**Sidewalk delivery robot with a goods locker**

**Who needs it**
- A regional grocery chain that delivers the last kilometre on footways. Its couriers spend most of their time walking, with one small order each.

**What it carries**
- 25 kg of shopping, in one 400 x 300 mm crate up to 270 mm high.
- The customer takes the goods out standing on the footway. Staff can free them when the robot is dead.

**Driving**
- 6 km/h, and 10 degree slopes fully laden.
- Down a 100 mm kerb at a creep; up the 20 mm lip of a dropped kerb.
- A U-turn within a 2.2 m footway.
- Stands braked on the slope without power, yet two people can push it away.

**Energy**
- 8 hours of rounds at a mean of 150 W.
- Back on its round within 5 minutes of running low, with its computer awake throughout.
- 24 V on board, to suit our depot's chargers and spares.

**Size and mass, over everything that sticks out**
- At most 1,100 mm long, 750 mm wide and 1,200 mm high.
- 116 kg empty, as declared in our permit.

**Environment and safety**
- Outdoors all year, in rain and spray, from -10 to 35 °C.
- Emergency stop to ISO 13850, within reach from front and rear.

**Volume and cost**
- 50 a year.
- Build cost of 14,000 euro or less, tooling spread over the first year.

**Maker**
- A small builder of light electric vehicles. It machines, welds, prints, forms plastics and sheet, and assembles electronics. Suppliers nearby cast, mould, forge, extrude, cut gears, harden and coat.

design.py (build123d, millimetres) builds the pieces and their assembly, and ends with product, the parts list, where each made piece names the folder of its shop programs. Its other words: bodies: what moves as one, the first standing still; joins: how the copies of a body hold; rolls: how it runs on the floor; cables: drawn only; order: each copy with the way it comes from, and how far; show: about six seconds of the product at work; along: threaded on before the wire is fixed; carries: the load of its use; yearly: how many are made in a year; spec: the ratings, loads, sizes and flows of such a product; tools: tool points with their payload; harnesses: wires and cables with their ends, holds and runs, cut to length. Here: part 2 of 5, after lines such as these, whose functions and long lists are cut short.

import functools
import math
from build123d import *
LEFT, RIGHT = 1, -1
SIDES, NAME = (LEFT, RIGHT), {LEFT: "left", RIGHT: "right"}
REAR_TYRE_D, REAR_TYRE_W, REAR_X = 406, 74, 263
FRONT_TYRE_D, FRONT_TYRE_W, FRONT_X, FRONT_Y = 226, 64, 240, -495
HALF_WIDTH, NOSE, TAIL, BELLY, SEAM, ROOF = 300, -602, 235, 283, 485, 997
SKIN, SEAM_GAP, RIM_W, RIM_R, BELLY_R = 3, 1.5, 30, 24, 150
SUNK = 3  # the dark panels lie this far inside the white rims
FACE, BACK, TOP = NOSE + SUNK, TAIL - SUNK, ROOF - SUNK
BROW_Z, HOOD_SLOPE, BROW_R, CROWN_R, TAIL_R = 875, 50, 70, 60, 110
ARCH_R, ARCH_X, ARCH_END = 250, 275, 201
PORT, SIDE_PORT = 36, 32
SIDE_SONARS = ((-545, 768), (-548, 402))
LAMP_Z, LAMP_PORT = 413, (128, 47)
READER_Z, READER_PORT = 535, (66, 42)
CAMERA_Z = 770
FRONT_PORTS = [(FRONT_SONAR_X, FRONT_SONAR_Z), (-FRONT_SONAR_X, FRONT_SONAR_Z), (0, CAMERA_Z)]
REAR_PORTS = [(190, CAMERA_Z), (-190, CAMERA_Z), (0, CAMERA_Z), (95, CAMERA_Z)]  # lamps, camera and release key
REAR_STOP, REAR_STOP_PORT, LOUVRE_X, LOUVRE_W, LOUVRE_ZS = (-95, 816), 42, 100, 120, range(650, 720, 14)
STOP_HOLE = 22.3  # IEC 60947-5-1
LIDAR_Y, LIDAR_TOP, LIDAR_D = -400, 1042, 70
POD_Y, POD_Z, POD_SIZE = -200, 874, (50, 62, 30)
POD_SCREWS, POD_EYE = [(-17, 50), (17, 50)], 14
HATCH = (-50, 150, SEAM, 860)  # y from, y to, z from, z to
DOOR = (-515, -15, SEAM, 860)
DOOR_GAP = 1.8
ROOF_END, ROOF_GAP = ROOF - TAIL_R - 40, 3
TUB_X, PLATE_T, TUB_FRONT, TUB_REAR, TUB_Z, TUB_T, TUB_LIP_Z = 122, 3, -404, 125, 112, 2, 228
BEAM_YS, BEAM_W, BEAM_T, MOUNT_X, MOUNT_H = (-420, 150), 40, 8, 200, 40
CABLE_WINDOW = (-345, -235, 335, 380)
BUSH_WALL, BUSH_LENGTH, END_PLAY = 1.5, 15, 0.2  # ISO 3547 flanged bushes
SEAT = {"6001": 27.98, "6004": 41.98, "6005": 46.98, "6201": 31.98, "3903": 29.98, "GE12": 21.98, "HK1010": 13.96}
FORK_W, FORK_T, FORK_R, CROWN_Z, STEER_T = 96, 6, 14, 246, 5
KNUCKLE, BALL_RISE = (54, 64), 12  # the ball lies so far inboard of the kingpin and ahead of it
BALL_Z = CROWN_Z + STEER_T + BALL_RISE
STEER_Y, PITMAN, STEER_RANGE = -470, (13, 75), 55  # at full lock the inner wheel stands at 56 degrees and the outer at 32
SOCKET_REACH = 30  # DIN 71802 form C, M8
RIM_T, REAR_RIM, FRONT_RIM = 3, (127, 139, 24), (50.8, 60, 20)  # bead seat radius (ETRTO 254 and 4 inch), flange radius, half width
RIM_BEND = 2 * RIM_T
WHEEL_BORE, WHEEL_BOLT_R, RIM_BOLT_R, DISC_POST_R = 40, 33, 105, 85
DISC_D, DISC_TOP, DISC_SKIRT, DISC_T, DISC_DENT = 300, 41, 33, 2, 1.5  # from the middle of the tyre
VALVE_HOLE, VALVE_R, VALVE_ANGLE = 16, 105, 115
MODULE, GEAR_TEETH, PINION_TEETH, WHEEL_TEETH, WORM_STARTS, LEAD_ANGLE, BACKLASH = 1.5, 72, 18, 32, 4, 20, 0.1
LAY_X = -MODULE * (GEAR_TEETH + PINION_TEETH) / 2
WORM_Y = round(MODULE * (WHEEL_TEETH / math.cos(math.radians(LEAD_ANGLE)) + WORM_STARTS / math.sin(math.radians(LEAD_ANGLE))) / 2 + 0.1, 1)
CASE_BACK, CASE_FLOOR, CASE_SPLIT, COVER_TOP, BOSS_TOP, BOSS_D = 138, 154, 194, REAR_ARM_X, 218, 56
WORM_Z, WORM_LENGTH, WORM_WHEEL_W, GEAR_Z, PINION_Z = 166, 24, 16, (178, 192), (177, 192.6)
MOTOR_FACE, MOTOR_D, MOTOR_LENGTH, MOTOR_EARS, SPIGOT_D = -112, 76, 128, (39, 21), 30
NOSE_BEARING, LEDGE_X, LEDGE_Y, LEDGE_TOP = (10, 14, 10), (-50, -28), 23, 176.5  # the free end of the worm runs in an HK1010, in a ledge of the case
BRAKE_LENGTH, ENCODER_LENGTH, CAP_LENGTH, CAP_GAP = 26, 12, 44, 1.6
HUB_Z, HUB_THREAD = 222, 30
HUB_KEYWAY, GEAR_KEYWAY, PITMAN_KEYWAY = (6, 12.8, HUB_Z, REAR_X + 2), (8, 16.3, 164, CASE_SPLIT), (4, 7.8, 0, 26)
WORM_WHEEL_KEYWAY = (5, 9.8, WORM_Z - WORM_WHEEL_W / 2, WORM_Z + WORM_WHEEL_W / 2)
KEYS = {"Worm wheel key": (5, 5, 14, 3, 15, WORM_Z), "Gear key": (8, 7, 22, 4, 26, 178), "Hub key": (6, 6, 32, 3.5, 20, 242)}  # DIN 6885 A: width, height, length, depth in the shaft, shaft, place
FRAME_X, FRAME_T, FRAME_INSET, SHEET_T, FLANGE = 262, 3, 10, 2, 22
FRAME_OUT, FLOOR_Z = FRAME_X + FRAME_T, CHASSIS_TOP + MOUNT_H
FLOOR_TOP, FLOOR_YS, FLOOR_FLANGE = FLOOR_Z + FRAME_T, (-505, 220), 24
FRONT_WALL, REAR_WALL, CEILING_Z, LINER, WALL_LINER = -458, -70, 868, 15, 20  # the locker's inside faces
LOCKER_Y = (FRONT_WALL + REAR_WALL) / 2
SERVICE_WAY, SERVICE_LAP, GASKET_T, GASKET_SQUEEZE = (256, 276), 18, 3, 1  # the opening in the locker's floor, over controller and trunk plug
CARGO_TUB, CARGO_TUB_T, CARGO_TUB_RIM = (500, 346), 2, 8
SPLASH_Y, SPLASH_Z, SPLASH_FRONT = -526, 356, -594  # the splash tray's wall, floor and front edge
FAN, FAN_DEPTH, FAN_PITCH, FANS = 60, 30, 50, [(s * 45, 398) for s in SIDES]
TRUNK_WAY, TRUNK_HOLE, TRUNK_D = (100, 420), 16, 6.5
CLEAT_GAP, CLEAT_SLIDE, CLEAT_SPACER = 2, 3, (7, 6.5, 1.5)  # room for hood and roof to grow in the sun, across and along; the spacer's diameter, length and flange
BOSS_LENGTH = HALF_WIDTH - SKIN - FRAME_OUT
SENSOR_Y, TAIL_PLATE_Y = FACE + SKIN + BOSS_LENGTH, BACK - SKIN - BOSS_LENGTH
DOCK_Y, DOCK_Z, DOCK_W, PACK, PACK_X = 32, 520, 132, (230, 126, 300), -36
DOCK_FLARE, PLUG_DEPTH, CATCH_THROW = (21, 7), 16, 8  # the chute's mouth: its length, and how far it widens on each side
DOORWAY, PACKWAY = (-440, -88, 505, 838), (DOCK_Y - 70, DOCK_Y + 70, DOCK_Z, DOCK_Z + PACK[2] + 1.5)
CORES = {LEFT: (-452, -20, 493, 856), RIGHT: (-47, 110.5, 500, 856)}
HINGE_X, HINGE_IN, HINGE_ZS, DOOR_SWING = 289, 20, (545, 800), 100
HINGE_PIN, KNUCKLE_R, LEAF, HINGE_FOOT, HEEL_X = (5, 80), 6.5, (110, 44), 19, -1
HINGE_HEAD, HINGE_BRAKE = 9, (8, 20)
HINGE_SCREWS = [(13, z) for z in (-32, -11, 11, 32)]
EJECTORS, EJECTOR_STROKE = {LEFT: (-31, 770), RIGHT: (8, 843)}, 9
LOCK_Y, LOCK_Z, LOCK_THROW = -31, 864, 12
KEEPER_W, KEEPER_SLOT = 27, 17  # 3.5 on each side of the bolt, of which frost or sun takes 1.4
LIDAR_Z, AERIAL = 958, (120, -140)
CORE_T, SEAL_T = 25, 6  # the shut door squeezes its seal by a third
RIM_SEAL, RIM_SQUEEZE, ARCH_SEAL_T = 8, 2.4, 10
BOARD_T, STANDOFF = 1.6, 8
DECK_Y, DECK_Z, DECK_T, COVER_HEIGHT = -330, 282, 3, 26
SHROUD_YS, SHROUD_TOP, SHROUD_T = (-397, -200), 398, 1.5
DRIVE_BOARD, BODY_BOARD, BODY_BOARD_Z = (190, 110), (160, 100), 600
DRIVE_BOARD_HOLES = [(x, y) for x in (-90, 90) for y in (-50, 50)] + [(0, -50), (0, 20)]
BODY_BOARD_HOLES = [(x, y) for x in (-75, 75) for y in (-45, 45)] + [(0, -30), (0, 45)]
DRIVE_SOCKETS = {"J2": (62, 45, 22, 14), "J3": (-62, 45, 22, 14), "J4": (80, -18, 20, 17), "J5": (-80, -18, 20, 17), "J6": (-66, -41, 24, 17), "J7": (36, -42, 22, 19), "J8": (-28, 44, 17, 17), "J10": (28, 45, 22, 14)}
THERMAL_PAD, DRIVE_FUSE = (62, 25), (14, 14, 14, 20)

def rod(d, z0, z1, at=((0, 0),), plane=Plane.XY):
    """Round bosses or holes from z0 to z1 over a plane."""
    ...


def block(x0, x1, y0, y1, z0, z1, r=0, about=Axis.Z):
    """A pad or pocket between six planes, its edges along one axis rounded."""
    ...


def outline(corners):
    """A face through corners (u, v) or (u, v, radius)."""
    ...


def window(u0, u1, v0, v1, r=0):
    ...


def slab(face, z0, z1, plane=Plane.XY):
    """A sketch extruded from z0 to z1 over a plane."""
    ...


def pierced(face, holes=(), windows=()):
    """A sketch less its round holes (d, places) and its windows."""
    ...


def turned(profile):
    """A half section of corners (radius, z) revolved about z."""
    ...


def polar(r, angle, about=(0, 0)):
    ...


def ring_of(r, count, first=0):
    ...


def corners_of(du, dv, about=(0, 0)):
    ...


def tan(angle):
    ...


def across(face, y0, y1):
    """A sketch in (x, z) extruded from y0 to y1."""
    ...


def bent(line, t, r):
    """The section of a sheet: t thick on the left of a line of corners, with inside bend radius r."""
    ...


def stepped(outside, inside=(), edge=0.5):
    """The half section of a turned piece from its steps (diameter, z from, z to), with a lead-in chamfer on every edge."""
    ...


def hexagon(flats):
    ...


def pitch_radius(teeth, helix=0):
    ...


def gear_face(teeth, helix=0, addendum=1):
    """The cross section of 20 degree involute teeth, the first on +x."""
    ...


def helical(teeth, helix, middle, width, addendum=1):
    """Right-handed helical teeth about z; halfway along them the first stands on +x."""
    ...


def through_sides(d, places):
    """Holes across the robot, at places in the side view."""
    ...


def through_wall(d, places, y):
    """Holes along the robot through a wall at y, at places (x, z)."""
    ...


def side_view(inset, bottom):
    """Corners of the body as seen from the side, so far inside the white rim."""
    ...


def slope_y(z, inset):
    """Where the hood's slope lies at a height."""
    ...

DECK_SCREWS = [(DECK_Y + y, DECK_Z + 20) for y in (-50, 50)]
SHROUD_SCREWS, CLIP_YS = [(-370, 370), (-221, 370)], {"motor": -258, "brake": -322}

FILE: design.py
def pitman_hub_section():
    return stepped([(22, 0, STEER_T), (30, STEER_T, 26)], [(12, 0, 26)])


def keyway(width, reach, z0, z1):
    """DIN 6885 keyway in a hub, on +x."""
    return block(0, reach, -width / 2, width / 2, z0, z1)


def make_pitman_hub():
    with BuildPart() as part:
        add(turned(pitman_hub_section()))
        add(keyway(*PITMAN_KEYWAY), mode=Mode.SUBTRACT)
    return part.part


def ball_points(side):
    """The tie rod's inner and outer ball."""
    return Vector(side * PITMAN[0], STEER_Y + PITMAN[1], BALL_Z), Vector(side * (FRONT_X - KNUCKLE[0]), FRONT_Y - KNUCKLE[1], BALL_Z)


TIE_SPAN = (ball_points(LEFT)[1] - ball_points(LEFT)[0]).length
TIE_HALF, TIE_THREAD = round(TIE_SPAN / 2) - SOCKET_REACH + 12, 22


def tie_rod_section():
    return stepped([(8, -TIE_HALF, TIE_THREAD - TIE_HALF), (10, TIE_THREAD - TIE_HALF, TIE_HALF - TIE_THREAD), (8, TIE_HALF - TIE_THREAD, TIE_HALF)])


def make_tie_rod():
    with BuildPart() as part:
        add(turned(tie_rod_section()))
    return part.part


# ---------------------------------------------------------------- wheels

DISC_POSTS = ring_of(DISC_POST_R, 3, 60)


def rim_line(size):
    """The face of a spun rim half that lies toward the other half and the tyre."""
    seat, flange, half = size
    return [(WHEEL_BORE / 2 + 0.15, 0), (seat, 0), (seat, half), (flange, half + 2)]


def make_rim_half(size):
    with BuildPart() as part:
        with BuildSketch(Plane.XZ):
            add(bent(rim_line(size), RIM_T, RIM_BEND))
        revolve(axis=Axis.Z)
        for d, places in rim_holes(size):
            add(rod(d, 0, RIM_T, places), mode=Mode.SUBTRACT)
    return part.part


def rim_holes(size):
    if size == FRONT_RIM:
        return [(6.6, ring_of(WHEEL_BOLT_R, 4))]
    return [(9, ring_of(WHEEL_BOLT_R, 4, 45)), (6.6, ring_of(RIM_BOLT_R, 6, 30)), (9.4, DISC_POSTS), (8, ring_of(DISC_POST_R, 3))]  # the disc's pins pass the outer half and catch in the inner


def wheel_hub_section():
    web = REAR_X - RIM_T
    return stepped([(36, HUB_Z, web - 10), (88, web - 10, web), (WHEEL_BORE, web, REAR_X + 2)], [(20, HUB_Z, REAR_X + 2)])


def make_wheel_hub():
    with BuildPart() as part:
        add(turned(wheel_hub_section()))
        add(keyway(*HUB_KEYWAY), mode=Mode.SUBTRACT)
        add(rod(8, HUB_Z, REAR_X, ring_of(WHEEL_BOLT_R, 4, 45)), mode=Mode.SUBTRACT)
    return part.part


def disc_form(inset, skirt):
    """The wheel disc as a solid, with its three finger dents."""
    r, top = DISC_D / 2 - inset, DISC_TOP - inset
    with BuildPart(mode=Mode.PRIVATE) as part:
        add(turned([(0, top), (r - (top - DISC_SKIRT) * tan(5), top, 6 - inset), (r + (DISC_SKIRT - skirt) * tan(5), skirt), (0, skirt)]))
        with BuildSketch(Plane.XY.offset(top)):
            with PolarLocations(DISC_POST_R, 3, 60):
                SlotOverall(44 + 0.6 * inset, 20 + 0.6 * inset, rotation=90)
        extrude(amount=-DISC_DENT, taper=55, mode=Mode.SUBTRACT)
    return part.part


def make_wheel_disc():
    with BuildPart() as part:
        add(disc_form(0, DISC_SKIRT))
        add(disc_form(DISC_T, DISC_SKIRT - 1), mode=Mode.SUBTRACT)
        add(rod(VALVE_HOLE, DISC_SKIRT, DISC_TOP, [(VALVE_R, 0)]), mode=Mode.SUBTRACT)
    return part.part


def make_disc_pin():
    """Bonded behind a dent of the wheel disc; its split end snaps into the rim."""
    top = DISC_TOP - DISC_DENT - DISC_T
    with BuildPart() as part:
        add(turned([(0, top), (5.5, top), (5.5, RIM_T), (3.9, RIM_T), (3.9, -RIM_T), (4.5, -RIM_T - 0.6), (4.5, -RIM_T - 1.2), (3, -RIM_T - 5), (0, -RIM_T - 5)]))
        for way in (-1, 1):  # flats, so that the closed barb passes the hole
            add(block(way * 3.2, way * 6, -6, 6, -8, -RIM_T), mode=Mode.SUBTRACT)
        add(block(-6, 6, -1.6, 1.6, -8, 20), mode=Mode.SUBTRACT)
        with BuildSketch(Plane.XY.offset(top)):
            SlotOverall(36, 14, rotation=90)
        extrude(amount=-2.5)
    return part.part


def front_hub_section():
    return stepped([(WHEEL_BORE, -30, -RIM_T - 10), (77, -RIM_T - 10, -RIM_T), (WHEEL_BORE, -RIM_T, 30)], [(SEAT["6201"], -30, -20), (25, -20, 20), (SEAT["6201"], 20, 30)])


def make_front_hub():
    with BuildPart() as part:
        add(turned(front_hub_section()))
        add(rod(6, -15, 0, ring_of(WHEEL_BOLT_R, 4)), mode=Mode.SUBTRACT)
    return part.part


def spacer_section(d, length, bore=12.2):
    return stepped([(d, 0, length)], [(bore, 0, length)], 0.3)


def make_spacer(size):
    with BuildPart() as part:
        add(turned(spacer_section(*size)))
    return part.part


# ---------------------------------------------------------------- drive

MOUNT_SCREWS = [polar(66, a) for a in (40, 105, -120, -50)]
COVER_SCREWS = [polar(66, 0), (-90, -31), (-62, 56)]
CASE_DOWELS = [(-57, -35), (-88, 56)]


def handed(points, side):
    """The right drive is the mirror image of the left."""
    return [(p[0], side * p[1], *p[2:]) for p in points]


@functools.cache
def case_face(side, flange):
    """The gear case's outline; with flange it has the pad for the motor."""
    low, high = WORM_Y - MOTOR_EARS[0] - 7, WORM_Y + MOTOR_EARS[0] + 7
    nose = [(MOTOR_FACE + 14, 64, 11), (MOTOR_FACE + 14, high, 3), (MOTOR_FACE, high), (MOTOR_FACE, low)] if flange else [(MOTOR_FACE + 1, 64, 10), (MOTOR_FACE + 1, low - 1, 6)]
    with BuildSketch(mode=Mode.PRIVATE) as sketch:
        Circle(64)
        add(outline(handed([(0, 0), (-10, 64), *nose, (-95, -41, 8), (-30, -41)], side)))
        with Locations(*handed(MOUNT_SCREWS + COVER_SCREWS[:1], side)):
            Circle(8)
        on_rim = lambda v: abs(math.hypot(v.X, v.Y) - 64) < 0.01 or abs(abs(v.Y) - 64) < 0.01 and -30 < v.X < -20
        fillet([v for v in sketch.vertices() if on_rim(v)], 11)
    return sketch.sketch.face()


def gear_room(side):
    with BuildSketch(mode=Mode.PRIVATE) as sketch:
        Circle(pitch_radius(GEAR_TEETH) + 4)
        with Locations((LAY_X, 0)):
            Circle(30)
        add(outline(handed([(-98, 5, 9), (-30, 5), (-30, WORM_Y + 14), (-98, WORM_Y + 14, 9)], side)))
    return sketch.sketch.face()


def gear_well(side):
    """The gear room below the output gear, where the ledge stands in it."""
    with BuildSketch(mode=Mode.PRIVATE) as sketch:
        add(gear_room(side))
        add(window(*LEDGE_X, side * LEDGE_Y, side * 70, 3), mode=Mode.SUBTRACT)
        fillet([v for v in sketch.vertices() if round(v.X, 3) in LEDGE_X and side * v.Y > WORM_Y], 9)
    return sketch.sketch.face()


def motor_screws(side):
    """On the case's motor face: (y, z)."""
    return corners_of(*MOTOR_EARS, (side * WORM_Y, WORM_Z))


def tapped(d, core, depth, z, way, at, plane=Plane.XY):
    """Blind tapped holes from z, the core drilled 3 deeper."""
    return rod(d, z, z + way * depth, at, plane) + rod(core, z, z + way * (depth + 3), at, plane)


CASE_SEATS = [((0, 0), SEAT["6004"], 12, 34), ((LAY_X, 0), SEAT["6001"], 8, 22)]  # place, bearing's diameter and width, relief under its inner ring


def make_gear_case(side):
    """Filled with semi-fluid grease; split and motor face are closed with sealant."""
    with BuildPart() as part:
        add(slab(case_face(side, True), CASE_BACK, CASE_SPLIT))
        add(slab(gear_room(side), LEDGE_TOP, CASE_SPLIT), mode=Mode.SUBTRACT)
        add(slab(gear_well(side), CASE_FLOOR, LEDGE_TOP), mode=Mode.SUBTRACT)
        add(tapped(SEAT["HK1010"], NOSE_BEARING[1] - 0.3, NOSE_BEARING[2] + 5, LEDGE_X[0] - 1, 1, [(side * WORM_Y, WORM_Z)], Plane.YZ), mode=Mode.SUBTRACT)
        for place, d, width, relief in CASE_SEATS:
            add(rod(d, CASE_FLOOR - width, CASE_FLOOR, [place]), mode=Mode.SUBTRACT)
            add(rod(relief, CASE_FLOOR - width - 1, CASE_FLOOR, [place]), mode=Mode.SUBTRACT)
        add(rod(SPIGOT_D, MOTOR_FACE, MOTOR_FACE + 6, [(side * WORM_Y, WORM_Z)], Plane.YZ), mode=Mode.SUBTRACT)
        add(rod(24, MOTOR_FACE, MOTOR_FACE + 24, [(side * WORM_Y, WORM_Z)], Plane.YZ), mode=Mode.SUBTRACT)
        add(tapped(5, 4.2, 9.5, MOTOR_FACE, 1, motor_screws(side), Plane.YZ), mode=Mode.SUBTRACT)
        add(tapped(6, 5, 12, CASE_SPLIT, -1, handed(MOUNT_SCREWS, side)), mode=Mode.SUBTRACT)
        add(tapped(5, 4.2, 11, CASE_SPLIT, -1, handed(COVER_SCREWS, side)), mode=Mode.SUBTRACT)
        add(tapped(5, 4.8, 9, CASE_SPLIT, -1, handed(CASE_DOWELS, side)), mode=Mode.SUBTRACT)
    return part.part


def make_gear_cover(side):
    with BuildPart() as part:
        add(slab(case_face(side, False), CASE_SPLIT, COVER_TOP))
        add(rod(BOSS_D, COVER_TOP, BOSS_TOP))
        add(rod(SEAT["6005"], CASE_SPLIT, CASE_SPLIT + 12), mode=Mode.SUBTRACT)
        add(rod(40, CASE_SPLIT, BOSS_TOP), mode=Mode.SUBTRACT)
        add(rod(SEAT["6001"], CASE_SPLIT, CASE_SPLIT + 8, [(LAY_X, 0)]), mode=Mode.SUBTRACT)
        add(rod(22, CASE_SPLIT, CASE_SPLIT + 9, [(LAY_X, 0)]), mode=Mode.SUBTRACT)
        for d, places in ((6.6, MOUNT_SCREWS), (5.5, COVER_SCREWS), (5.03, CASE_DOWELS)):
            add(rod(d, CASE_SPLIT, COVER_TOP, handed(places, side)), mode=Mode.SUBTRACT)
        add(rod(10, COVER_TOP - 5.5, COVER_TOP, handed(COVER_SCREWS, side)), mode=Mode.SUBTRACT)
    return part.part


def make_key(name):
    """A key as it lies in its shaft, on +x."""
    width, height, length, depth, shaft, z = KEYS[name]
    with BuildPart(mode=Mode.PRIVATE) as part:
        with BuildSketch(Plane.YZ.offset(shaft / 2 - depth)):
            with Locations((0, z)):
                SlotOverall(length, width, rotation=90)
        extrude(amount=height)
    return part.part


def output_shaft_section():
    return stepped([(20.01, CASE_FLOOR - 11.8, CASE_FLOOR), (26, CASE_FLOOR, 157), (31, 157, 164), (26.03, 164, 193), (25.01, 193, HUB_Z), (19.98, HUB_Z, REAR_X - 2), (14, REAR_X - 2, REAR_X - 2 + HUB_THREAD)])


def make_output_shaft():
    with BuildPart() as part:
        add(turned(output_shaft_section()))
        add([make_key("Gear key"), make_key("Hub key")], mode=Mode.SUBTRACT)
    return part.part


def output_gear_section(rim):
    top = CASE_SPLIT - 0.2
    return stepped([(42, 164, GEAR_Z[0]), (rim, *GEAR_Z), (32, GEAR_Z[1], top)], [(26, 164, top)], 0.3)


def tooth_gaps(teeth, z0, z1):
    return rod(2 * (pitch_radius(teeth) + 2 * MODULE), z0, z1) - slab(gear_face(teeth), z0, z1)


def make_output_gear():
    with BuildPart() as part:
        add(turned(output_gear_section(50)))
        add(slab(pierced(gear_face(GEAR_TEETH), [(46, [(0, 0)])]), *GEAR_Z))
        add(keyway(*GEAR_KEYWAY), mode=Mode.SUBTRACT)
    return part.part


JOURNAL_D, JOURNALS = 12.01, [(CASE_FLOOR - 7.8, CASE_FLOOR), (CASE_SPLIT - 0.2, CASE_SPLIT + 7.8)]  # k6


def pinion_shaft_section(journal=JOURNAL_D):
    top, seat = JOURNALS[1][0], WORM_Z + WORM_WHEEL_W / 2
    return stepped([(journal, *JOURNALS[0]), (15.03, CASE_FLOOR, seat), (20, seat, PINION_Z[0]), (2 * (pitch_radius(PINION_TEETH) + MODULE), *PINION_Z), (16, PINION_Z[1], top), (journal, *JOURNALS[1])], edge=0.3)


def make_pinion_shaft():
    with BuildPart() as part:
        add(turned(pinion_shaft_section()))
        add(tooth_gaps(PINION_TEETH, *PINION_Z), mode=Mode.SUBTRACT)
        add(make_key("Worm wheel key"), mode=Mode.SUBTRACT)
    return part.part


def make_worm_wheel():
    """Hobbed by the motor's maker to wrap round its worm, so that the flanks bear along lines: 200 MPa at rated torque, 335 at peak."""
    z0, z1, throat = WORM_Z - WORM_WHEEL_W / 2, WORM_Z + WORM_WHEEL_W / 2, pitch_radius(WHEEL_TEETH, LEAD_ANGLE) + MODULE
    with BuildPart() as part:
        add(helical(WHEEL_TEETH, LEAD_ANGLE, WORM_Z, WORM_WHEEL_W, 1.5))  # the hollow of the flanks is left out
        with Locations((0, 0, WORM_Z)):
            Torus(WORM_Y, WORM_Y - throat, rotation=(0, 0, 180 / WHEEL_TEETH), mode=Mode.SUBTRACT)
        add(turned([(0, z1), (8, z1), (7.5, z1 - 0.5), (7.5, z0 + 0.5), (8, z0), (0, z0)]), mode=Mode.SUBTRACT)
        add(keyway(*WORM_WHEEL_KEYWAY), mode=Mode.SUBTRACT)
    return part.part


BRAKE_SCREWS, CAP_SCREWS, ENCODER_SCREWS = ring_of(28, 3, 60), [(0, -28), (0, 28)], [(-16, 0), (16, 0)]


def make_brake_cap():
    """Covers brake and encoder; the brake's rubber boot seals its mouth and its slot."""
    r = MOTOR_D / 2
    with BuildPart() as part:
        add(turned([(r, CAP_GAP), (r, CAP_LENGTH, 6), (5.3, CAP_LENGTH), (5.3, CAP_LENGTH - 2), (r - 2, CAP_LENGTH - 2, 4), (r - 2, CAP_GAP)]))
        add(rod(9, BRAKE_LENGTH, CAP_LENGTH - 1, CAP_SCREWS))
        add(rod(4.5, 0, CAP_LENGTH, CAP_SCREWS), mode=Mode.SUBTRACT)
        add(block(r - 5, r, -5.3, 5.3, 0, 22.5), mode=Mode.SUBTRACT)
    return part.part


COVER_POSTS = corners_of(101, 28)


def make_controller_plate():
    with BuildPart() as part:
        add(across(bent([(-TUB_X, 30), (-TUB_X, 0), (TUB_X, 0), (TUB_X, 30)], DECK_T, 4), -64, 64))
        add(through_sides(6.4, [(y - DECK_Y, z - DECK_Z) for y, z in DECK_SCREWS]), mode=Mode.SUBTRACT)
        add(rod(4.2, 0, DECK_T, DRIVE_BOARD_HOLES), mode=Mode.SUBTRACT)
        add(rod(4.5, 0, DECK_T, COVER_POSTS), mode=Mode.SUBTRACT)
    return part.part


def make_controller_cover():
    x, y, high = DRIVE_BOARD[0] / 2 + 1.5, DRIVE_BOARD[1] / 2 + 1.5, COVER_HEIGHT
    with BuildPart() as part:
        add(block(-x - 2, x + 2, -y - 2, y + 2, 0, high, 4))
        add(rod(9, 0, high, COVER_POSTS))
        add(block(-x, x, -y, y, 0, high - 2, 2), mode=Mode.SUBTRACT)
        add(rod(PILOT, 0, 16, COVER_POSTS), mode=Mode.SUBTRACT)
        add(block(-13, 13, y - 1, y + 3, 0, high - 4), mode=Mode.SUBTRACT)  # battery plug
        for u, v, w, h in (*DRIVE_SOCKETS.values(), DRIVE_FUSE):
            add(block(u - w / 2, u + w / 2, v - h / 2, v + h / 2, high - 3, high, 2), mode=Mode.SUBTRACT)
    return part.part


def make_controller_shroud():
    """Goes down over the wired controller and keeps the wheels' spray off its plugs; it lifts out through the locker's floor."""
    (front, rear), top = SHROUD_YS, SHROUD_TOP
    with BuildPart() as part:
        add(across(bent([(TUB_X, DECK_Z + 32), (TUB_X, top), (-TUB_X, top), (-TUB_X, DECK_Z + 32)], SHROUD_T, 2), front + 5, rear - 5))
        add(slab(bent([(rear, top - 40), (rear, top), (front, top), (front, DECK_Z)], SHROUD_T, 2), 5 - TUB_X, TUB_X - 5, Plane.YZ))
        for y in CLIP_YS.values():
            add(block(-TUB_X, TUB_X, y - 9, y + 9, DECK_Z, CABLE_WINDOW[2] + 18, 6, Axis.X), mode=Mode.SUBTRACT)
        add(block(-TUB_X - 5, 22 - TUB_X, front - 1, front + 3, DECK_Z - 9, top - 30, 5, Axis.Y), mode=Mode.SUBTRACT)  # steering lead
        add(through_sides(6.4, SHROUD_SCREWS), mode=Mode.SUBTRACT)
    return part.part


# ---------------------------------------------------------------- body frame

RIVET_HOLE, PILOT = 4.1, 3.3
WALL_RIVET_ZS = (490, 670, 850)
FLOOR_RIVETS = [(y, FLOOR_Z + 15) for y in (-430, -260, -110, 190)]
FRONT_WALL_RIVETS = [(FRONT_WALL - 14, z) for z in WALL_RIVET_ZS]
REAR_WALL_RIVETS = [(REAR_WALL + 14, z) for z in WALL_RIVET_ZS]
CEILING_RIVETS = [(y, CEILING_Z + 14) for y in (-430, -270, -100)]
SENSOR_RIVETS = [(SENSOR_Y + 14, z) for z in (450, 570, 700)]
TAIL_RIVETS = [(TAIL_PLATE_Y - 14, CAMERA_Z + z) for z in (-18, 18)]
DOCK_RIVETS = [(DOCK_Y + y, DOCK_Z - 16) for y in (-45, 45)]
BOW_YS, BOW_RIVETS = (-222, 30), [(y, TOP - SKIN - 15) for y in (-11, 11)]
GUIDE = (DOCK_Y + 38, PACKWAY[3] + TOP - SKIN)  # a roof bow, turned over, holds the pack down
GUIDE_RIVETS = [(GUIDE[0] + y, GUIDE[1] - z) for y, z in BOW_RIVETS]
RAIL_W, RAIL_DEPTH = 52, 24
RAIL_RIVETS, RAIL_SCREWS = [(BACK - SKIN - 15, REAR_STOP[1] + z) for z in (-10, 10)], [(x, REAR_STOP[1] + 10) for x in (-220, 0, 220)]
SIDE_RIVETS = FRONT_WALL_RIVETS + REAR_WALL_RIVETS + CEILING_RIVETS + SENSOR_RIVETS + TAIL_RIVETS + RAIL_RIVETS + DOCK_RIVETS + GUIDE_RIVETS + [(bow + y, z) for bow in BOW_YS for y, z in BOW_RIVETS]
FOOT_RIVETS = [(x, y) for y in (FRONT_WALL - 14, REAR_WALL + 14) for x in (-170, -60, 60, 170)]
SPLASH_RIVETS = [(x, FLOOR_YS[0] + 10) for x in (-210, -130, 0, 130, 210)]
FAN_SCREWS = [p for fan in FANS for p in corners_of(FAN_PITCH / 2, FAN_PITCH / 2, fan)]
SERVICE_SCREWS = [(i * (SERVICE_WAY[0] + SERVICE_LAP) / 2, LOCKER_Y + j * (SERVICE_WAY[1] + SERVICE_LAP) / 2) for i in (-1, 0, 1) for j in (-1, 0, 1) if i or j]
MOUNTS = [(s * MOUNT_X, y) for s in SIDES for y in BEAM_YS]
SHELL_BOSSES = [(y, SEAM - 15) for y in (-520, -200, 160)]
STUD_DROP, TONGUE, TONGUE_X = 10, (6, 16), 238  # each side is locked by a tongue that is screwed to the tail carrier
TONGUE_SCREWS = [(s * TONGUE_X, CAMERA_Z) for s in SIDES]
SIDE_STUDS = {LEFT: [(-505, 895), (-300, 905), (30, 850), (165, 870), (185, 530), (30, 605)], RIGHT: [(-505, 895), (-300, 835), (-100, 835), (165, 885), (185, 530), (-97, 520)]}
FRONT_BOSSES, DRIVER_HOLE = corners_of(225, 130, (0, 610)), 16
LIDAR_FEET, LIDAR_SCREWS = corners_of(62, 22, (0, LIDAR_Y)), ring_of(24, 3, 90)
COMPUTER, COMPUTER_SCREWS = (0, 745), corners_of(98, 35, (0, 745))
ROUTER, ROUTER_SCREWS = (-150, -300), [(-207, -300), (-93, -300)]
CEILING_SCREWS = LIDAR_FEET + ROUTER_SCREWS + [(x + AERIAL[0], y + AERIAL[1] - LIDAR_Y) for x, y in LIDAR_FEET]
SPEAKER, SPEAKER_SCREWS = (90, 64, 22), [(-38, 0), (38, 0)]
LAMP_SCREWS, READER_SCREWS = [(x, LAMP_Z) for x in (-40, 40)], [(x, READER_Z) for x in (-22, 22)]
CHARGER_X = 130
CHARGER_SCREWS, SOCKET_SCREWS = [(CHARGER_X + x, DOCK_Y) for x in (-72, 72)], [(PACK_X + 16, DOCK_Y + y) for y in (-28, 28)]
LOCK_SCREWS = [(LOCK_Y, LOCK_Z + z) for z in (8, 50)]


def cleat_places():
    """For hood and roof, where its cleats stand on it and which way is inward."""
    inner, slope = SUNK + SKIN, polar(1, HOOD_SLOPE - 90)
    return {"Hood": [((slope_y(z, inner), z), slope) for z in (895, 960)],
            "Roof": [((y, TOP - SKIN), (0, -1)) for y in (-440, -170, 100)] + [((BACK - SKIN, ROOF_END + 23), (-1, 0))]}


CLEATS = [place for places in cleat_places().values() for place in places]
TAIL_CLEAT_Z, TAIL_CLEAT_REACH = 500, 20
CLEAT_SCREWS, TAIL_CLEAT_SCREW = [(y + 17 * dy, z + 17 * dz) for (y, z), (dy, dz) in CLEATS], (BACK - SKIN - 17, TAIL_CLEAT_Z)
CLEAT_ANCHOR = CLEAT_SCREWS[2]  # beside the lidar; the others slide
REAR_PANEL_SCREWS = [(s * (FRAME_X - TAIL_CLEAT_REACH), TAIL_CLEAT_Z) for s in SIDES]


def hinge_y(side):
    return DOOR[0] + HINGE_IN if side == LEFT else HATCH[1] - HINGE_IN

def hinge_screws(side):
    return [(hinge_y(side) + side * y, level + z) for level in HINGE_ZS for y, z in HINGE_SCREWS]


def make_side_frame(side):
    front, tab, slot = NOSE + FRAME_INSET, SPLASH_Y + 5, CLEAT_SPACER[0] / 2 + 0.25
    corners = [(front + 8, SPLASH_Z - SHEET_T, 6), (front, 385, 20), *side_view(FRAME_INSET, FLOOR_Z)[1:4], (TAIL - FRAME_INSET, FLOOR_Z, 5), (tab, FLOOR_Z, 8), (tab, SPLASH_Z - SHEET_T, 5)]
    holes = [(RIVET_HOLE, FLOOR_RIVETS + SIDE_RIVETS), (16.5, SIDE_SONARS), (4.5, hinge_screws(side) + LOCK_SCREWS), (5.5, SHELL_BOSSES + [TAIL_CLEAT_SCREW]), (2 * slot, [CLEAT_ANCHOR]),
             (15, [(y, z + STUD_DROP) for y, z in SIDE_STUDS[side]]), (14, [(LOCK_Y, LOCK_Z + 30)]), (34, [(POD_Y, POD_Z + 36)]), (12.5, [EJECTORS[side]])]
    windows = [window(-410, -230, 935, 968, 12), window(-140, 80, 935, 968, 12)]
    windows += [window(y - slot - CLEAT_SLIDE, y + slot + CLEAT_SLIDE, z - slot, z + slot, slot - 0.1) for y, z in CLEAT_SCREWS if (y, z) != CLEAT_ANCHOR]
    windows += [window(y - 5, y + 5, z - 5, z + STUD_DROP + 4, 4.5) for y, z in SIDE_STUDS[side]]  # keyholes
    windows += [window(TAIL_PLATE_Y - 1.5, TAIL_PLATE_Y + TONGUE[0] + 1.5, CAMERA_Z - TONGUE[1] / 2 - 2, CAMERA_Z + TONGUE[1] / 2 + STUD_DROP + 2, 2)]
    windows += [window(*DOORWAY, 15), window(0, 160, 645, 825, 20)] if side == LEFT else [window(*PACKWAY, 5)]
    with BuildPart() as part:
        add(slab(pierced(outline(corners), holes, windows), side * FRAME_X, side * FRAME_OUT, Plane.YZ))
    return part.part


def channel(level, leg, t=SHEET_T):
    """The section of a sheet between the side frames, its outer face at level and its flanges leg long."""
    line = [(-FRAME_X, level + leg), (-FRAME_X, level), (FRAME_X, level), (FRAME_X, level + leg)]
    return bent(line if leg > 0 else line[::-1], t, t + 1)


def service_way(grown=0):
    x, y = (size / 2 + grown for size in SERVICE_WAY)
    return window(-x, x, LOCKER_Y - y, LOCKER_Y + y, 8)


def make_body_floor():
    with BuildPart() as part:
        add(across(channel(FLOOR_Z, FLOOR_FLANGE, FRAME_T), *FLOOR_YS))
        add(through_sides(RIVET_HOLE, FLOOR_RIVETS), mode=Mode.SUBTRACT)
        add(slab(service_way(), FLOOR_Z, FLOOR_TOP), mode=Mode.SUBTRACT)
        for d, places in ((RIVET_HOLE, FOOT_RIVETS + SPLASH_RIVETS), (9, MOUNTS), (5.4, SERVICE_SCREWS), (5, [(s * 235, -380) for s in SIDES])):  # the last are drains
            add(rod(d, FLOOR_Z, FLOOR_TOP, places), mode=Mode.SUBTRACT)
    return part.part


def make_service_cover():
    with BuildPart() as part:
        add(slab(pierced(service_way(SERVICE_LAP), [(4.5, SERVICE_SCREWS)]), 0, SHEET_T))
    return part.part


def make_service_gasket():
    with BuildPart() as part:
        add(slab(pierced(service_way(SERVICE_LAP), [(4.5, SERVICE_SCREWS)], [service_way()]), 0, GASKET_T))
    return part.part


def grille(about, r, hub=0):
    """Slots over a round opening, less a hub in its middle."""
    slots = []
    for v in range(-21, 22, 7):
        reach = round(math.sqrt(r * r - v * v))
        spans = [(-reach, -hub), (hub, reach)] if abs(v) < hub else [(-reach, reach)]
        slots += [window(about[0] + u0, about[0] + u1, about[1] + v - 2.5, about[1] + v + 2.5, 2.4) for u0, u1 in spans]
    return slots


def make_splash_tray():
    """Closes the nose from below and carries fans and speaker; its ends are sealed to the side frames, and it drains at its front edge."""
    x, under = FRAME_X - 0.5, SPLASH_Z - SHEET_T
    half = [(x - 30, SPLASH_FRONT), (x, SPLASH_FRONT + 12, 3), (x, FRONT_WALL)]
    with BuildPart() as part:
        add(slab(bent([(FLOOR_YS[0] + 19, FLOOR_Z), (SPLASH_Y, FLOOR_Z), (SPLASH_Y, SPLASH_Z), (SPLASH_FRONT, SPLASH_Z)], SHEET_T, SHEET_T + 1), -x, x, Plane.YZ))
        add(slab(outline(half + [(-c[0], *c[1:]) for c in reversed(half)]), under, FLOOR_Z), mode=Mode.INTERSECT)
        add(rod(RIVET_HOLE, FLOOR_Z - SHEET_T, FLOOR_Z, SPLASH_RIVETS), mode=Mode.SUBTRACT)
        add(rod(4.5, under, SPLASH_Z, [(u, SENSOR_Y + v) for u, v in SPEAKER_SCREWS]), mode=Mode.SUBTRACT)
        for d, places in ((5.4, FAN_SCREWS), (12, FANS), (TRUNK_HOLE, [TRUNK_WAY])):
            add(through_wall(d, places, SPLASH_Y), mode=Mode.SUBTRACT)
        add([across(slot, SPLASH_Y, SPLASH_Y + SHEET_T) for fan in FANS for slot in grille(fan, 27, 9)], mode=Mode.SUBTRACT)
        add([slab(slot, under, SPLASH_Z) for slot in grille((0, SENSOR_Y), 26)], mode=Mode.SUBTRACT)
    return part.part


def make_bulkhead(y):
    """The locker's front or rear wall; its flanges point away from the cargo."""
    way = -1 if y == FRONT_WALL else 1
    foot = [(y, CEILING_Z), (y, FLOOR_TOP), (y + way * FLANGE, FLOOR_TOP)]
    with BuildPart() as part:
        add(slab(channel(y, -FLANGE - 10 if y == FRONT_WALL else FLANGE), FLOOR_Z + 34, CEILING_Z))
        add(slab(bent(foot[::way], SHEET_T, SHEET_T + 1), 8 - FRAME_X, FRAME_X - 8, Plane.YZ))
        add(through_sides(RIVET_HOLE, FRONT_WALL_RIVETS + REAR_WALL_RIVETS), mode=Mode.SUBTRACT)
        add(rod(RIVET_HOLE, FLOOR_TOP, FLOOR_TOP + SHEET_T, FOOT_RIVETS), mode=Mode.SUBTRACT)
        if y == FRONT_WALL:
            add(rod(4.5, 0, FRAME_X, hinge_screws(LEFT), Plane.YZ), mode=Mode.SUBTRACT)
            for d, places in ((4.2, [(u, BODY_BOARD_Z + v) for u, v in BODY_BOARD_HOLES]), (5.4, COMPUTER_SCREWS), (DRIVER_HOLE, FRONT_BOSSES)):
                add(through_wall(d, places, y), mode=Mode.SUBTRACT)
    return part.part


def make_ceiling():
    with BuildPart() as part:
        add(across(channel(CEILING_Z, FLANGE), FRONT_WALL - SHEET_T, REAR_WALL + SHEET_T))
        add(through_sides(RIVET_HOLE, CEILING_RIVETS), mode=Mode.SUBTRACT)
        add(rod(5.4, CEILING_Z, CEILING_Z + SHEET_T, CEILING_SCREWS), mode=Mode.SUBTRACT)
    return part.part


def make_front_carrier():
    """With the front panel off, computer and body board are unscrewed and lifted out through its holes and windows."""
    driver_holes = COMPUTER_SCREWS[1::2] + [(u, BODY_BOARD_Z + v) for u, v in BODY_BOARD_HOLES if not u]
    notch, foot = SPEAKER[0] / 2 + 4, SPLASH_Z + 4
    half = [(notch, foot + SPEAKER[2], 4), (notch, foot, 4), (198, foot, 20), (250, 425), (250, 795, 15)]
    with BuildPart() as part:
        add(slab(channel(SENSOR_Y, FLANGE), 436, 715))
        add(across(outline(half + [(-c[0], *c[1:]) for c in reversed(half)]), SENSOR_Y, SENSOR_Y + SHEET_T))
        for s in SIDES:
            add(across(window(s * 55, s * 208, 440, 765, 20), SENSOR_Y, SENSOR_Y + SHEET_T), mode=Mode.SUBTRACT)
        add(through_sides(RIVET_HOLE, SENSOR_RIVETS), mode=Mode.SUBTRACT)
        for d, places in ((16.5, FRONT_PORTS), (4.5, LAMP_SCREWS + READER_SCREWS), (5.5, FRONT_BOSSES), (12, driver_holes), (22, [(0, LAMP_Z), (0, READER_Z)])):
            add(through_wall(d, places, SENSOR_Y), mode=Mode.SUBTRACT)
    return part.part


def make_tail_carrier():
    with BuildPart() as part:
        add(slab(channel(TAIL_PLATE_Y, -FLANGE), CAMERA_Z - 30, CAMERA_Z + 30))
        add(through_sides(RIVET_HOLE, TAIL_RIVETS), mode=Mode.SUBTRACT)
        add(through_wall(16.5, REAR_PORTS, TAIL_PLATE_Y), mode=Mode.SUBTRACT)
        add(through_wall(5.4, TONGUE_SCREWS, TAIL_PLATE_Y), mode=Mode.SUBTRACT)
    return part.part


def make_stop_rail():
    """A channel between the side frames that carries the rear stop button and the top of the rear panel."""
    y, z, half = BACK - SKIN, REAR_STOP[1], RAIL_W / 2
    with BuildPart() as part:
        add(slab(channel(y, -RAIL_DEPTH), z - half + 8, z + half - 8))
        add(slab(bent([(y - RAIL_DEPTH, z - half), (y, z - half), (y, z + half), (y - RAIL_DEPTH, z + half)], SHEET_T, SHEET_T + 1), 8 - FRAME_X, FRAME_X - 8, Plane.YZ))
        add(through_sides(RIVET_HOLE, RAIL_RIVETS), mode=Mode.SUBTRACT)
        for d, places in ((STOP_HOLE, [REAR_STOP]), (6.4, RAIL_SCREWS)):
            add(through_wall(d, places, y), mode=Mode.SUBTRACT)
    return part.part


def make_pack_dock():
    """The chute in which the exchange pack slides up to its socket; its floor is level with the sill, and its mouth is flared."""
    y0, y1, under = DOCK_Y - DOCK_W / 2, DOCK_Y + DOCK_W / 2, DOCK_Z - SHEET_T
    mouth = 3 - FRAME_X
    throat = mouth + DOCK_FLARE[0]
    with BuildPart() as part:
        add(across(channel(DOCK_Z, -26), y0 + 8, y1 - 8))
        add(slab(bent([(y0, DOCK_Z + 70), (y0, under), (y1, under), (y1, DOCK_Z + 70)], SHEET_T, SHEET_T + 1), throat + 4, FRAME_X - 8, Plane.YZ))
        for way in (-1, 1):
            inside = DOCK_Y + way * (DOCK_W / 2 - SHEET_T)
            add(slab(bent([(mouth, inside + way * DOCK_FLARE[1]), (throat, inside), (throat + 4, inside)][::way], SHEET_T, SHEET_T + 1), DOCK_Z + 14, DOCK_Z + 70))
        add(through_sides(RIVET_HOLE, DOCK_RIVETS), mode=Mode.SUBTRACT)
        add(rod(4.5, under, DOCK_Z, SOCKET_SCREWS), mode=Mode.SUBTRACT)
        add(rod(5.4, under, DOCK_Z, CHARGER_SCREWS), mode=Mode.SUBTRACT)
    return part.part


def make_roof_bow():
    top = TOP - SKIN
    with BuildPart() as part:
        add(across(channel(top, -FLANGE - 1), -20, 20))
        add(slab(bent([(28, top - 18), (28, top), (-28, top), (-28, top - 18)], SHEET_T, SHEET_T + 1), 8 - FRAME_X, FRAME_X - 8, Plane.YZ))
        add(through_sides(RIVET_HOLE, BOW_RIVETS), mode=Mode.SUBTRACT)
    return part.part


def make_roof_stand():
    foot = CEILING_Z + 2 * SHEET_T
    with BuildPart() as part:
        add(across(bent([(72, foot), (48, foot), (48, LIDAR_Z), (-48, LIDAR_Z), (-48, foot), (-72, foot)], SHEET_T, SHEET_T + 1), LIDAR_Y - 38, LIDAR_Y + 38))
        add(rod(4.5, CEILING_Z, LIDAR_Z, LIDAR_FEET + [(x, LIDAR_Y + y) for x, y in LIDAR_SCREWS]), mode=Mode.SUBTRACT)
    return part.part


LINER_X = FRAME_X - 6  # clear of the floor's flanges and rivets
LINER_YS = (FRONT_WALL + WALL_LINER, REAR_WALL - WALL_LINER)


def make_liner(face, t=LINER):
    with BuildPart() as part:
        add(slab(face, 0, t))
    return part.part


def make_floor_liner():
    return make_liner(pierced(window(LINER - LINER_X, LINER_X, *LINER_YS), [(18, MOUNTS[::2])], [service_way(SERVICE_LAP + 1)]))


def make_ceiling_liner():
    return make_liner(window(LINER - LINER_X, FRAME_X, *LINER_YS))


def make_wall_liner(holes=()):
    half = [(LINER_X, FLOOR_TOP), (LINER_X, FLOOR_Z + FLOOR_FLANGE), (FRAME_X, FLOOR_Z + FLOOR_FLANGE), (FRAME_X, CEILING_Z)]
    return make_liner(pierced(outline(half + [(-x, z) for x, z in reversed(half)]), holes), WALL_LINER)


def make_front_liner():
    """The front panel's screws are driven from the locker, through its holes, which are then plugged."""
    return make_wall_liner([(DRIVER_HOLE, FRONT_BOSSES)])


def make_side_liner():
    return make_liner(window(*LINER_YS, FLOOR_TOP, CEILING_Z))


CARGO_TUB_DEPTH = DOORWAY[2] - FLOOR_TOP - LINER


def cargo_tub_form(inset, margin=0):
    """A block with the tub's hollow in it, so far inside the tub's underside."""
    (x, y), top = (size / 2 for size in CARGO_TUB), CARGO_TUB_DEPTH - CARGO_TUB_T + inset
    with BuildPart(mode=Mode.PRIVATE) as part:
        add(block(-x - margin, x + margin, -y - margin, y + margin, -15, top))
        with BuildSketch(Plane.XY.offset(top)):
            RectangleRounded(*(size - 2 * (CARGO_TUB_RIM + inset) for size in CARGO_TUB), 25 - inset)
        extrude(amount=inset - top, taper=5, mode=Mode.SUBTRACT)
        floor, rim = part.faces().filter_by(Plane.XY).sort_by(Axis.Z)[1:]
        fillet(floor.edges(), 10 - inset)
        fillet(rim.inner_wires()[0].edges(), 3 + inset)
    return part.part


def make_cargo_tub():
    """Catches spills, and lifts out through the door to be washed; its rim is level with the sill."""
    with BuildPart() as part:
        add(cargo_tub_form(CARGO_TUB_T))
        add(cargo_tub_form(0), mode=Mode.SUBTRACT)
    return part.part


def make_board(size, holes):
    with BuildPart() as part:
        with BuildSketch():
            RectangleRounded(*size, 3)
            with Locations(*holes):
                Circle(1.6, mode=Mode.SUBTRACT)
        extrude(amount=BOARD_T)
    return part.part


def make_skin_boss(lean=0):
    """Bonded to the back of a skin; a screw through the frame goes into its end."""
    reach = BOSS_LENGTH - (SEAM - SHELL_BOSSES[0][1]) * tan(lean)
    with BuildPart() as part:
        add(turned([(0, 0), (6, 0), (6, reach - 7), (10, reach - 3), (10, reach - 2), (0, reach - 2)]))
        add(rod(28, -3, 0, plane=Plane.XY.offset(reach).rotated((-lean, 0, 0))))
        add(rod(PILOT, 0, 16), mode=Mode.SUBTRACT)
    return part.part


def make_side_boss():
    """Bonded to a side skin at z = 0; its tongue passes the side frame, and its face x = 0 lies on the tail carrier."""
    (t, w), screw = TONGUE, TONGUE_X + SKIN - HALF_WIDTH
    with BuildPart() as part:
        add(block(-17, 11, -16, 16, -3, 0, 5))
        add(across(outline([(-12, -3), (t, -3), (t, screw - 10), (2, screw - 10), (0, screw - 6), (0, 4 - BOSS_LENGTH)]), -w / 2, w / 2))
        add(rod(5, 0, t, [(0, screw)], Plane.YZ), mode=Mode.SUBTRACT)
    return part.part


def make_side_stud():
    """Bonded to a side skin; its head drops into a keyhole of the side frame."""
    neck = -FRAME_T - 0.2
    with BuildPart() as part:
        add(turned([(0, neck - 3), (6, neck - 3), (7, neck - 2), (7, neck - 0.8), (6, neck), (4, neck), (4, 0), (9, 0), (9, 2), (6, 5), (6, BOSS_LENGTH - 7), (10, BOSS_LENGTH - 3), (14, BOSS_LENGTH - 3), (14, BOSS_LENGTH), (0, BOSS_LENGTH)]))
    return part.part


def make_cleat():
    """Bonded to a dark panel at z = 0; a spacer is screwed to its face x = 0, and floats in the side frame."""
    with BuildPart() as part:
        add(block(-20, 0, -16, 16, 0, 3, 3))
        add(slab(outline([(-10, 3), (10, 3), (6, 23, 5), (-6, 23, 5)]), -14, 0, Plane.YZ))
        add(rod(PILOT, -14, 0, [(0, 17)], Plane.YZ), mode=Mode.SUBTRACT)
    return part.part


def make_tail_cleat():
    """Its face x = 0 is screwed to the side frame; the rear panel is screwed to its face z = 0 from outside."""
    with BuildPart() as part:
        add(block(-TAIL_CLEAT_REACH - 6, 0, -7, 7, 0, 23, 2))
        add(rod(PILOT, -14, 0, [(0, 17)], Plane.YZ), mode=Mode.SUBTRACT)
        add(rod(PILOT, 0, 15, [(-TAIL_CLEAT_REACH, 0)]), mode=Mode.SUBTRACT)
    return part.part


def make_arch_seal():
    """Closes the gap between side frame and lower shell over a rear wheel; x is outward from the frame."""
    notches = [window(BOSS_LENGTH - 8, BOSS_LENGTH + 5, y - 14, y + 14, 3) for y, z in SHELL_BOSSES[1:]]
    with BuildPart() as part:
        add(slab(pierced(window(0, BOSS_LENGTH, -ARCH_END - 100, ARCH_END + 8, 2), windows=notches), -ARCH_SEAL_T / 2, ARCH_SEAL_T / 2))
    return part.part


def make_port_ring():
    with BuildPart() as part:
        add(turned([(PORT / 2 - 0.1, 0), (PORT / 2 - 1.2, 0), (15.3, -2), (15.3, -7), (16.3, -8), (PORT / 2 - 0.1, -8)]))
    return part.part


def make_bezel(size, r, depth, opening=None):
    """The walls and floor of a recess in the front panel, bonded to its back."""
    w, h = size
    with BuildPart() as part:
        with BuildSketch():
            RectangleRounded(w + 20, h + 20, r + 10)
        extrude(amount=-2)
        with BuildSketch():
            RectangleRounded(w + 4, h + 4, r + 2)
        extrude(amount=-depth - 2)
        with BuildSketch():
            RectangleRounded(w, h, r)
        extrude(amount=-depth, mode=Mode.SUBTRACT)
        if opening:
            with BuildSketch():
                RectangleRounded(*opening)
            extrude(amount=-depth - 2, mode=Mode.SUBTRACT)
    return part.part


def make_lamp_bezel():
    return make_bezel(LAMP_PORT, 20, 9, (LAMP_BODY[0] + 1, LAMP_BODY[1] + 1, LAMP_BODY[2]))


def make_reader_pocket():
    return make_bezel(READER_PORT, 4, 6)


def make_camera_pod():
    """On the skin at z = 0, y up; the camera looks down through its floor."""
    w, h, out = POD_SIZE
    with BuildPart() as part:
        add(block(-w / 2, w / 2, 0, h, 0, out))
        fillet([e for e in part.edges() if e.center().Z > 1 and e.center().Y > 1], 6)
        add(block(3 - w / 2, w / 2 - 3, 3, 43, 0, out - 2.5), mode=Mode.SUBTRACT)
        add(rod(PILOT, 0, 16, POD_SCREWS), mode=Mode.SUBTRACT)
        add(through_wall(16.3, [(0, POD_EYE)], 0), mode=Mode.SUBTRACT)
    return part.part


def make_door_skin(side):
    y0, y1, z0, z1 = DOOR if side == LEFT else HATCH
    with BuildPart() as part:
        add(slab(window(y0 + DOOR_GAP, y1 - DOOR_GAP, z0 + SEAM_GAP, z1 - DOOR_GAP, 6), side * (HALF_WIDTH - SKIN), side * HALF_WIDTH, Plane.YZ))
    return part.part


def doorway(side, grown):
    y0, y1, z0, z1 = DOORWAY if side == LEFT else PACKWAY
    return window(y0 - grown, y1 + grown, z0 - grown, z1 + grown, (15 if side == LEFT else 5) + grown)


def core_face(side, under_lock, more=()):
    """The outline of a door's core or lining, notched for the ejector and, so far below the lock, for the keeper."""
    (y, z), edge = EJECTORS[side], LOCK_Y + side * 30
    notches = [window(y - 13, y + 13, z - 11.5, z + 18, 4), window(LOCK_Y - side * (KEEPER_W / 2 + 0.5), edge, LOCK_Z - under_lock, LOCK_Z), *more]
    return pierced(window(*CORES[side], 6), windows=notches)


def make_door_core(side):
    notches = [window(hinge_y(side), hinge_y(side) + side * (LEAF[0] + 0.5), z - LEAF[1] / 2 - 0.5, z + LEAF[1] / 2 + 0.5) for z in HINGE_ZS]
    with BuildPart() as part:
        add(slab(core_face(side, 36.5, notches), 0, CORE_T))
    return part.part


def make_door_lining(side):
    with BuildPart() as part:
        add(slab(core_face(side, 20.5), 0, SKIN))
    return part.part


def make_door_seal(side):
    with BuildPart() as part:
        add(slab(pierced(doorway(side, 11 if side == LEFT else 8), windows=[doorway(side, 1)]), 0, SEAL_T))
    return part.part


def open_flank(face, x):
    """The point at x on a face of the open door; face is where that lies when the door is shut."""
    nx, ny = polar(1, -DOOR_SWING)
    return x, (face - nx * x) / ny


def make_hinge_base():
    """Origin on the pin, x outward, y toward the door's free edge. The heel of the open leaf meets the web between the cheeks."""
    foot, clear, top, r = FRAME_OUT - HINGE_X, HALF_WIDTH - SKIN - HINGE_X - 0.5, -KNUCKLE_R - 1, KNUCKLE_R
    half, gap = HINGE_PIN[1] / 2 + 1.5, LEAF[1] / 2 + 0.3
    with BuildPart() as part:
        for way in (-1, 1):
            add(slab(outline([(foot, HINGE_FOOT), (top, HINGE_FOOT), (r, 4, 6), (r, -r, 6), open_flank(clear, -r), open_flank(clear, foot)]), way * gap, way * half))
        add(slab(outline([(foot, HINGE_FOOT), (top, HINGE_FOOT), open_flank(HEEL_X, top), open_flank(HEEL_X, foot)]), -gap, gap))
        add(rod(HINGE_PIN[0] + 0.1, -half, 0), mode=Mode.SUBTRACT)
        add(rod(HINGE_HEAD - 0.05, 0, half), mode=Mode.SUBTRACT)
        add(rod(PILOT, foot, foot + 15, HINGE_SCREWS, Plane.YZ), mode=Mode.SUBTRACT)
    return part.part


def make_hinge_leaf():
    """Its arm is as deep as the door's core, and lies between skin and lining."""
    reach, (length, high) = HALF_WIDTH - SKIN - HINGE_X, LEAF
    with BuildPart() as part:
        add(slab(outline([(reach, -16), (reach, length), (reach - CORE_T, length), (reach - CORE_T, 42), (-KNUCKLE_R, 22), (-KNUCKLE_R, 0), (HEEL_X, 0), (HEEL_X, -16)]), -high / 2, high / 2))
        Cylinder(KNUCKLE_R, high)
        Cylinder(HINGE_PIN[0] / 2 + 0.15, high, mode=Mode.SUBTRACT)
        add(rod(HINGE_BRAKE[0] - 0.05, high / 2 - HINGE_BRAKE[1], high / 2), mode=Mode.SUBTRACT)
        add(block(reach - CORE_T + 4, reach - 4, 46, length, 4 - high / 2, high / 2 - 4, 3, Axis.Y), mode=Mode.SUBTRACT)
    return part.part


def make_keeper():
    """In the lock's frame: x outward from the side frame, z up from the lock's underside. Its foot is bonded between skin and lining."""
    half, slot = KEEPER_W / 2, KEEPER_SLOT / 2
    flared = [(slot, -20), (slot, -10), (slot + 1.5, -7)]
    with BuildPart() as part:
        add(block(4, BOSS_LENGTH, -half, half, -20, -7))
        add(block(BOSS_LENGTH - CORE_T, BOSS_LENGTH, -half, half, -36, -20))
        add(slab(outline(flared + [(-y, z) for y, z in reversed(flared)]), 9.7, 21, Plane.YZ), mode=Mode.SUBTRACT)
        chamfer(part.edges().filter_by(Axis.Y).group_by(Axis.X)[0].sort_by(Axis.Z)[-1], 2)
    return part.part


# ---------------------------------------------------------------- bought parts

HEADS = {"ISO4762": {3: (5.5, 3), 4: (7, 4), 5: (8.5, 5), 6: (10, 6), 8: (13, 8)}, "ISO7380": {3: (5.7, 1.65), 4: (7.6, 2.2), 5: (9.5, 2.75), 6: (10.5, 3.3), 8: (14, 4.4)}, "TAPPING": {4.2: (8, 3.5)}}
FLATS = {6: 10, 8: 13, 10: 16, 12: 18, 14: 21, 16: 24}
LOCK_NUTS = {6: (5.2, 7), 8: (6.8, 9.2), 10: (8.4, 11.4), 12: (10.8, 14.4), 14: (12.8, 17)}
CLINCH_NUTS = {4: (5.4, 7.9, 2), 5: (6.4, 8.7, 2), 6: (8.7, 11, 4)}
BEARINGS = {"6001": (12, 28, 8), "6004": (20, 42, 12), "6005": (25, 47, 12), "6201": (12, 32, 10), "3903": (17, 30, 10)}


@functools.cache
def make_screw(standard, d, length):
    with BuildPart() as part:
        tip = (0.4, 0.8 * d) if standard == "TAPPING" else (d / 2 - min(0.12 * d, 0.6), min(0.12 * d, 0.6))
        add(turned([(0, 0), (0, -length), (tip[0], -length), (d / 2, tip[1] - length), (d / 2, 0)]))
        if standard == "ISO4017":
            add(slab(hexagon(FLATS[d]), 0, {8: 5.3, 12: 7.5}[d]))
        else:
            wide, high = HEADS[standard][d]
            side, top = {"ISO4762": (0.9, 0.45), "ISO7380": (0.3, 0.27), "TAPPING": (0.55, 0.33)}[standard]
            add(turned([(0, 0), (wide / 2, 0), (wide / 2, side * high), (top * wide, high), (0, high)]))
            add(slab(hexagon((0.8 if standard == "ISO4762" else 0.6) * d), 0.45 * high, high), mode=Mode.SUBTRACT)
    return part.part


@functools.cache
def make_nut(d, thin=False):
    with BuildPart() as part:
        add(slab(hexagon(FLATS[d]), 0, d / 2 if thin else LOCK_NUTS[d][0]))
        if not thin:
            add(turned([(0, LOCK_NUTS[d][0]), (0.47 * FLATS[d], LOCK_NUTS[d][0]), (0.4 * FLATS[d], LOCK_NUTS[d][1]), (0, LOCK_NUTS[d][1])]))
        add(rod(d, 0, 2 * d), mode=Mode.SUBTRACT)
    return part.part


@functools.cache
def make_round(*corners):
    """A plain bought part of revolution."""
    with BuildPart() as part:
        add(turned(corners))
    return part.part


def make_ring(inner, outer, length):
    return make_round((inner / 2, 0), (outer / 2, 0), (outer / 2, length), (inner / 2, length))


def make_clinch_nut(d):
    shank, wide, high = CLINCH_NUTS[d]
    return make_round((d / 2, -0.9), (shank / 2, -0.9), (shank / 2, 0), (wide / 2, 0), (wide / 2, high), (d / 2, high))


def make_dowel(d, length):
    return make_round(*stepped([(d, 0, length)]))


def make_rivet(grip):
    head = [(2, 0), (3.5, 0), (3, 1.1), (1.8, 2), (0, 2.4)]
    return make_round(*head, *((r, -grip - z) for r, z in reversed(head)))


def make_bearing(name, inner):  # sealed on both sides; balls and seals are left out
    bore, outside, width = BEARINGS[name]
    race = bore + 0.32 * (outside - bore)
    return make_ring(bore, race, width) if inner else make_ring(race + 0.6, outside, width)


def make_bush(pin):
    r = pin / 2
    return make_round((r, -BUSH_WALL), (r + 5, -BUSH_WALL), (r + 5, 0), (r + BUSH_WALL, 0), (r + BUSH_WALL, BUSH_LENGTH), (r, BUSH_LENGTH))
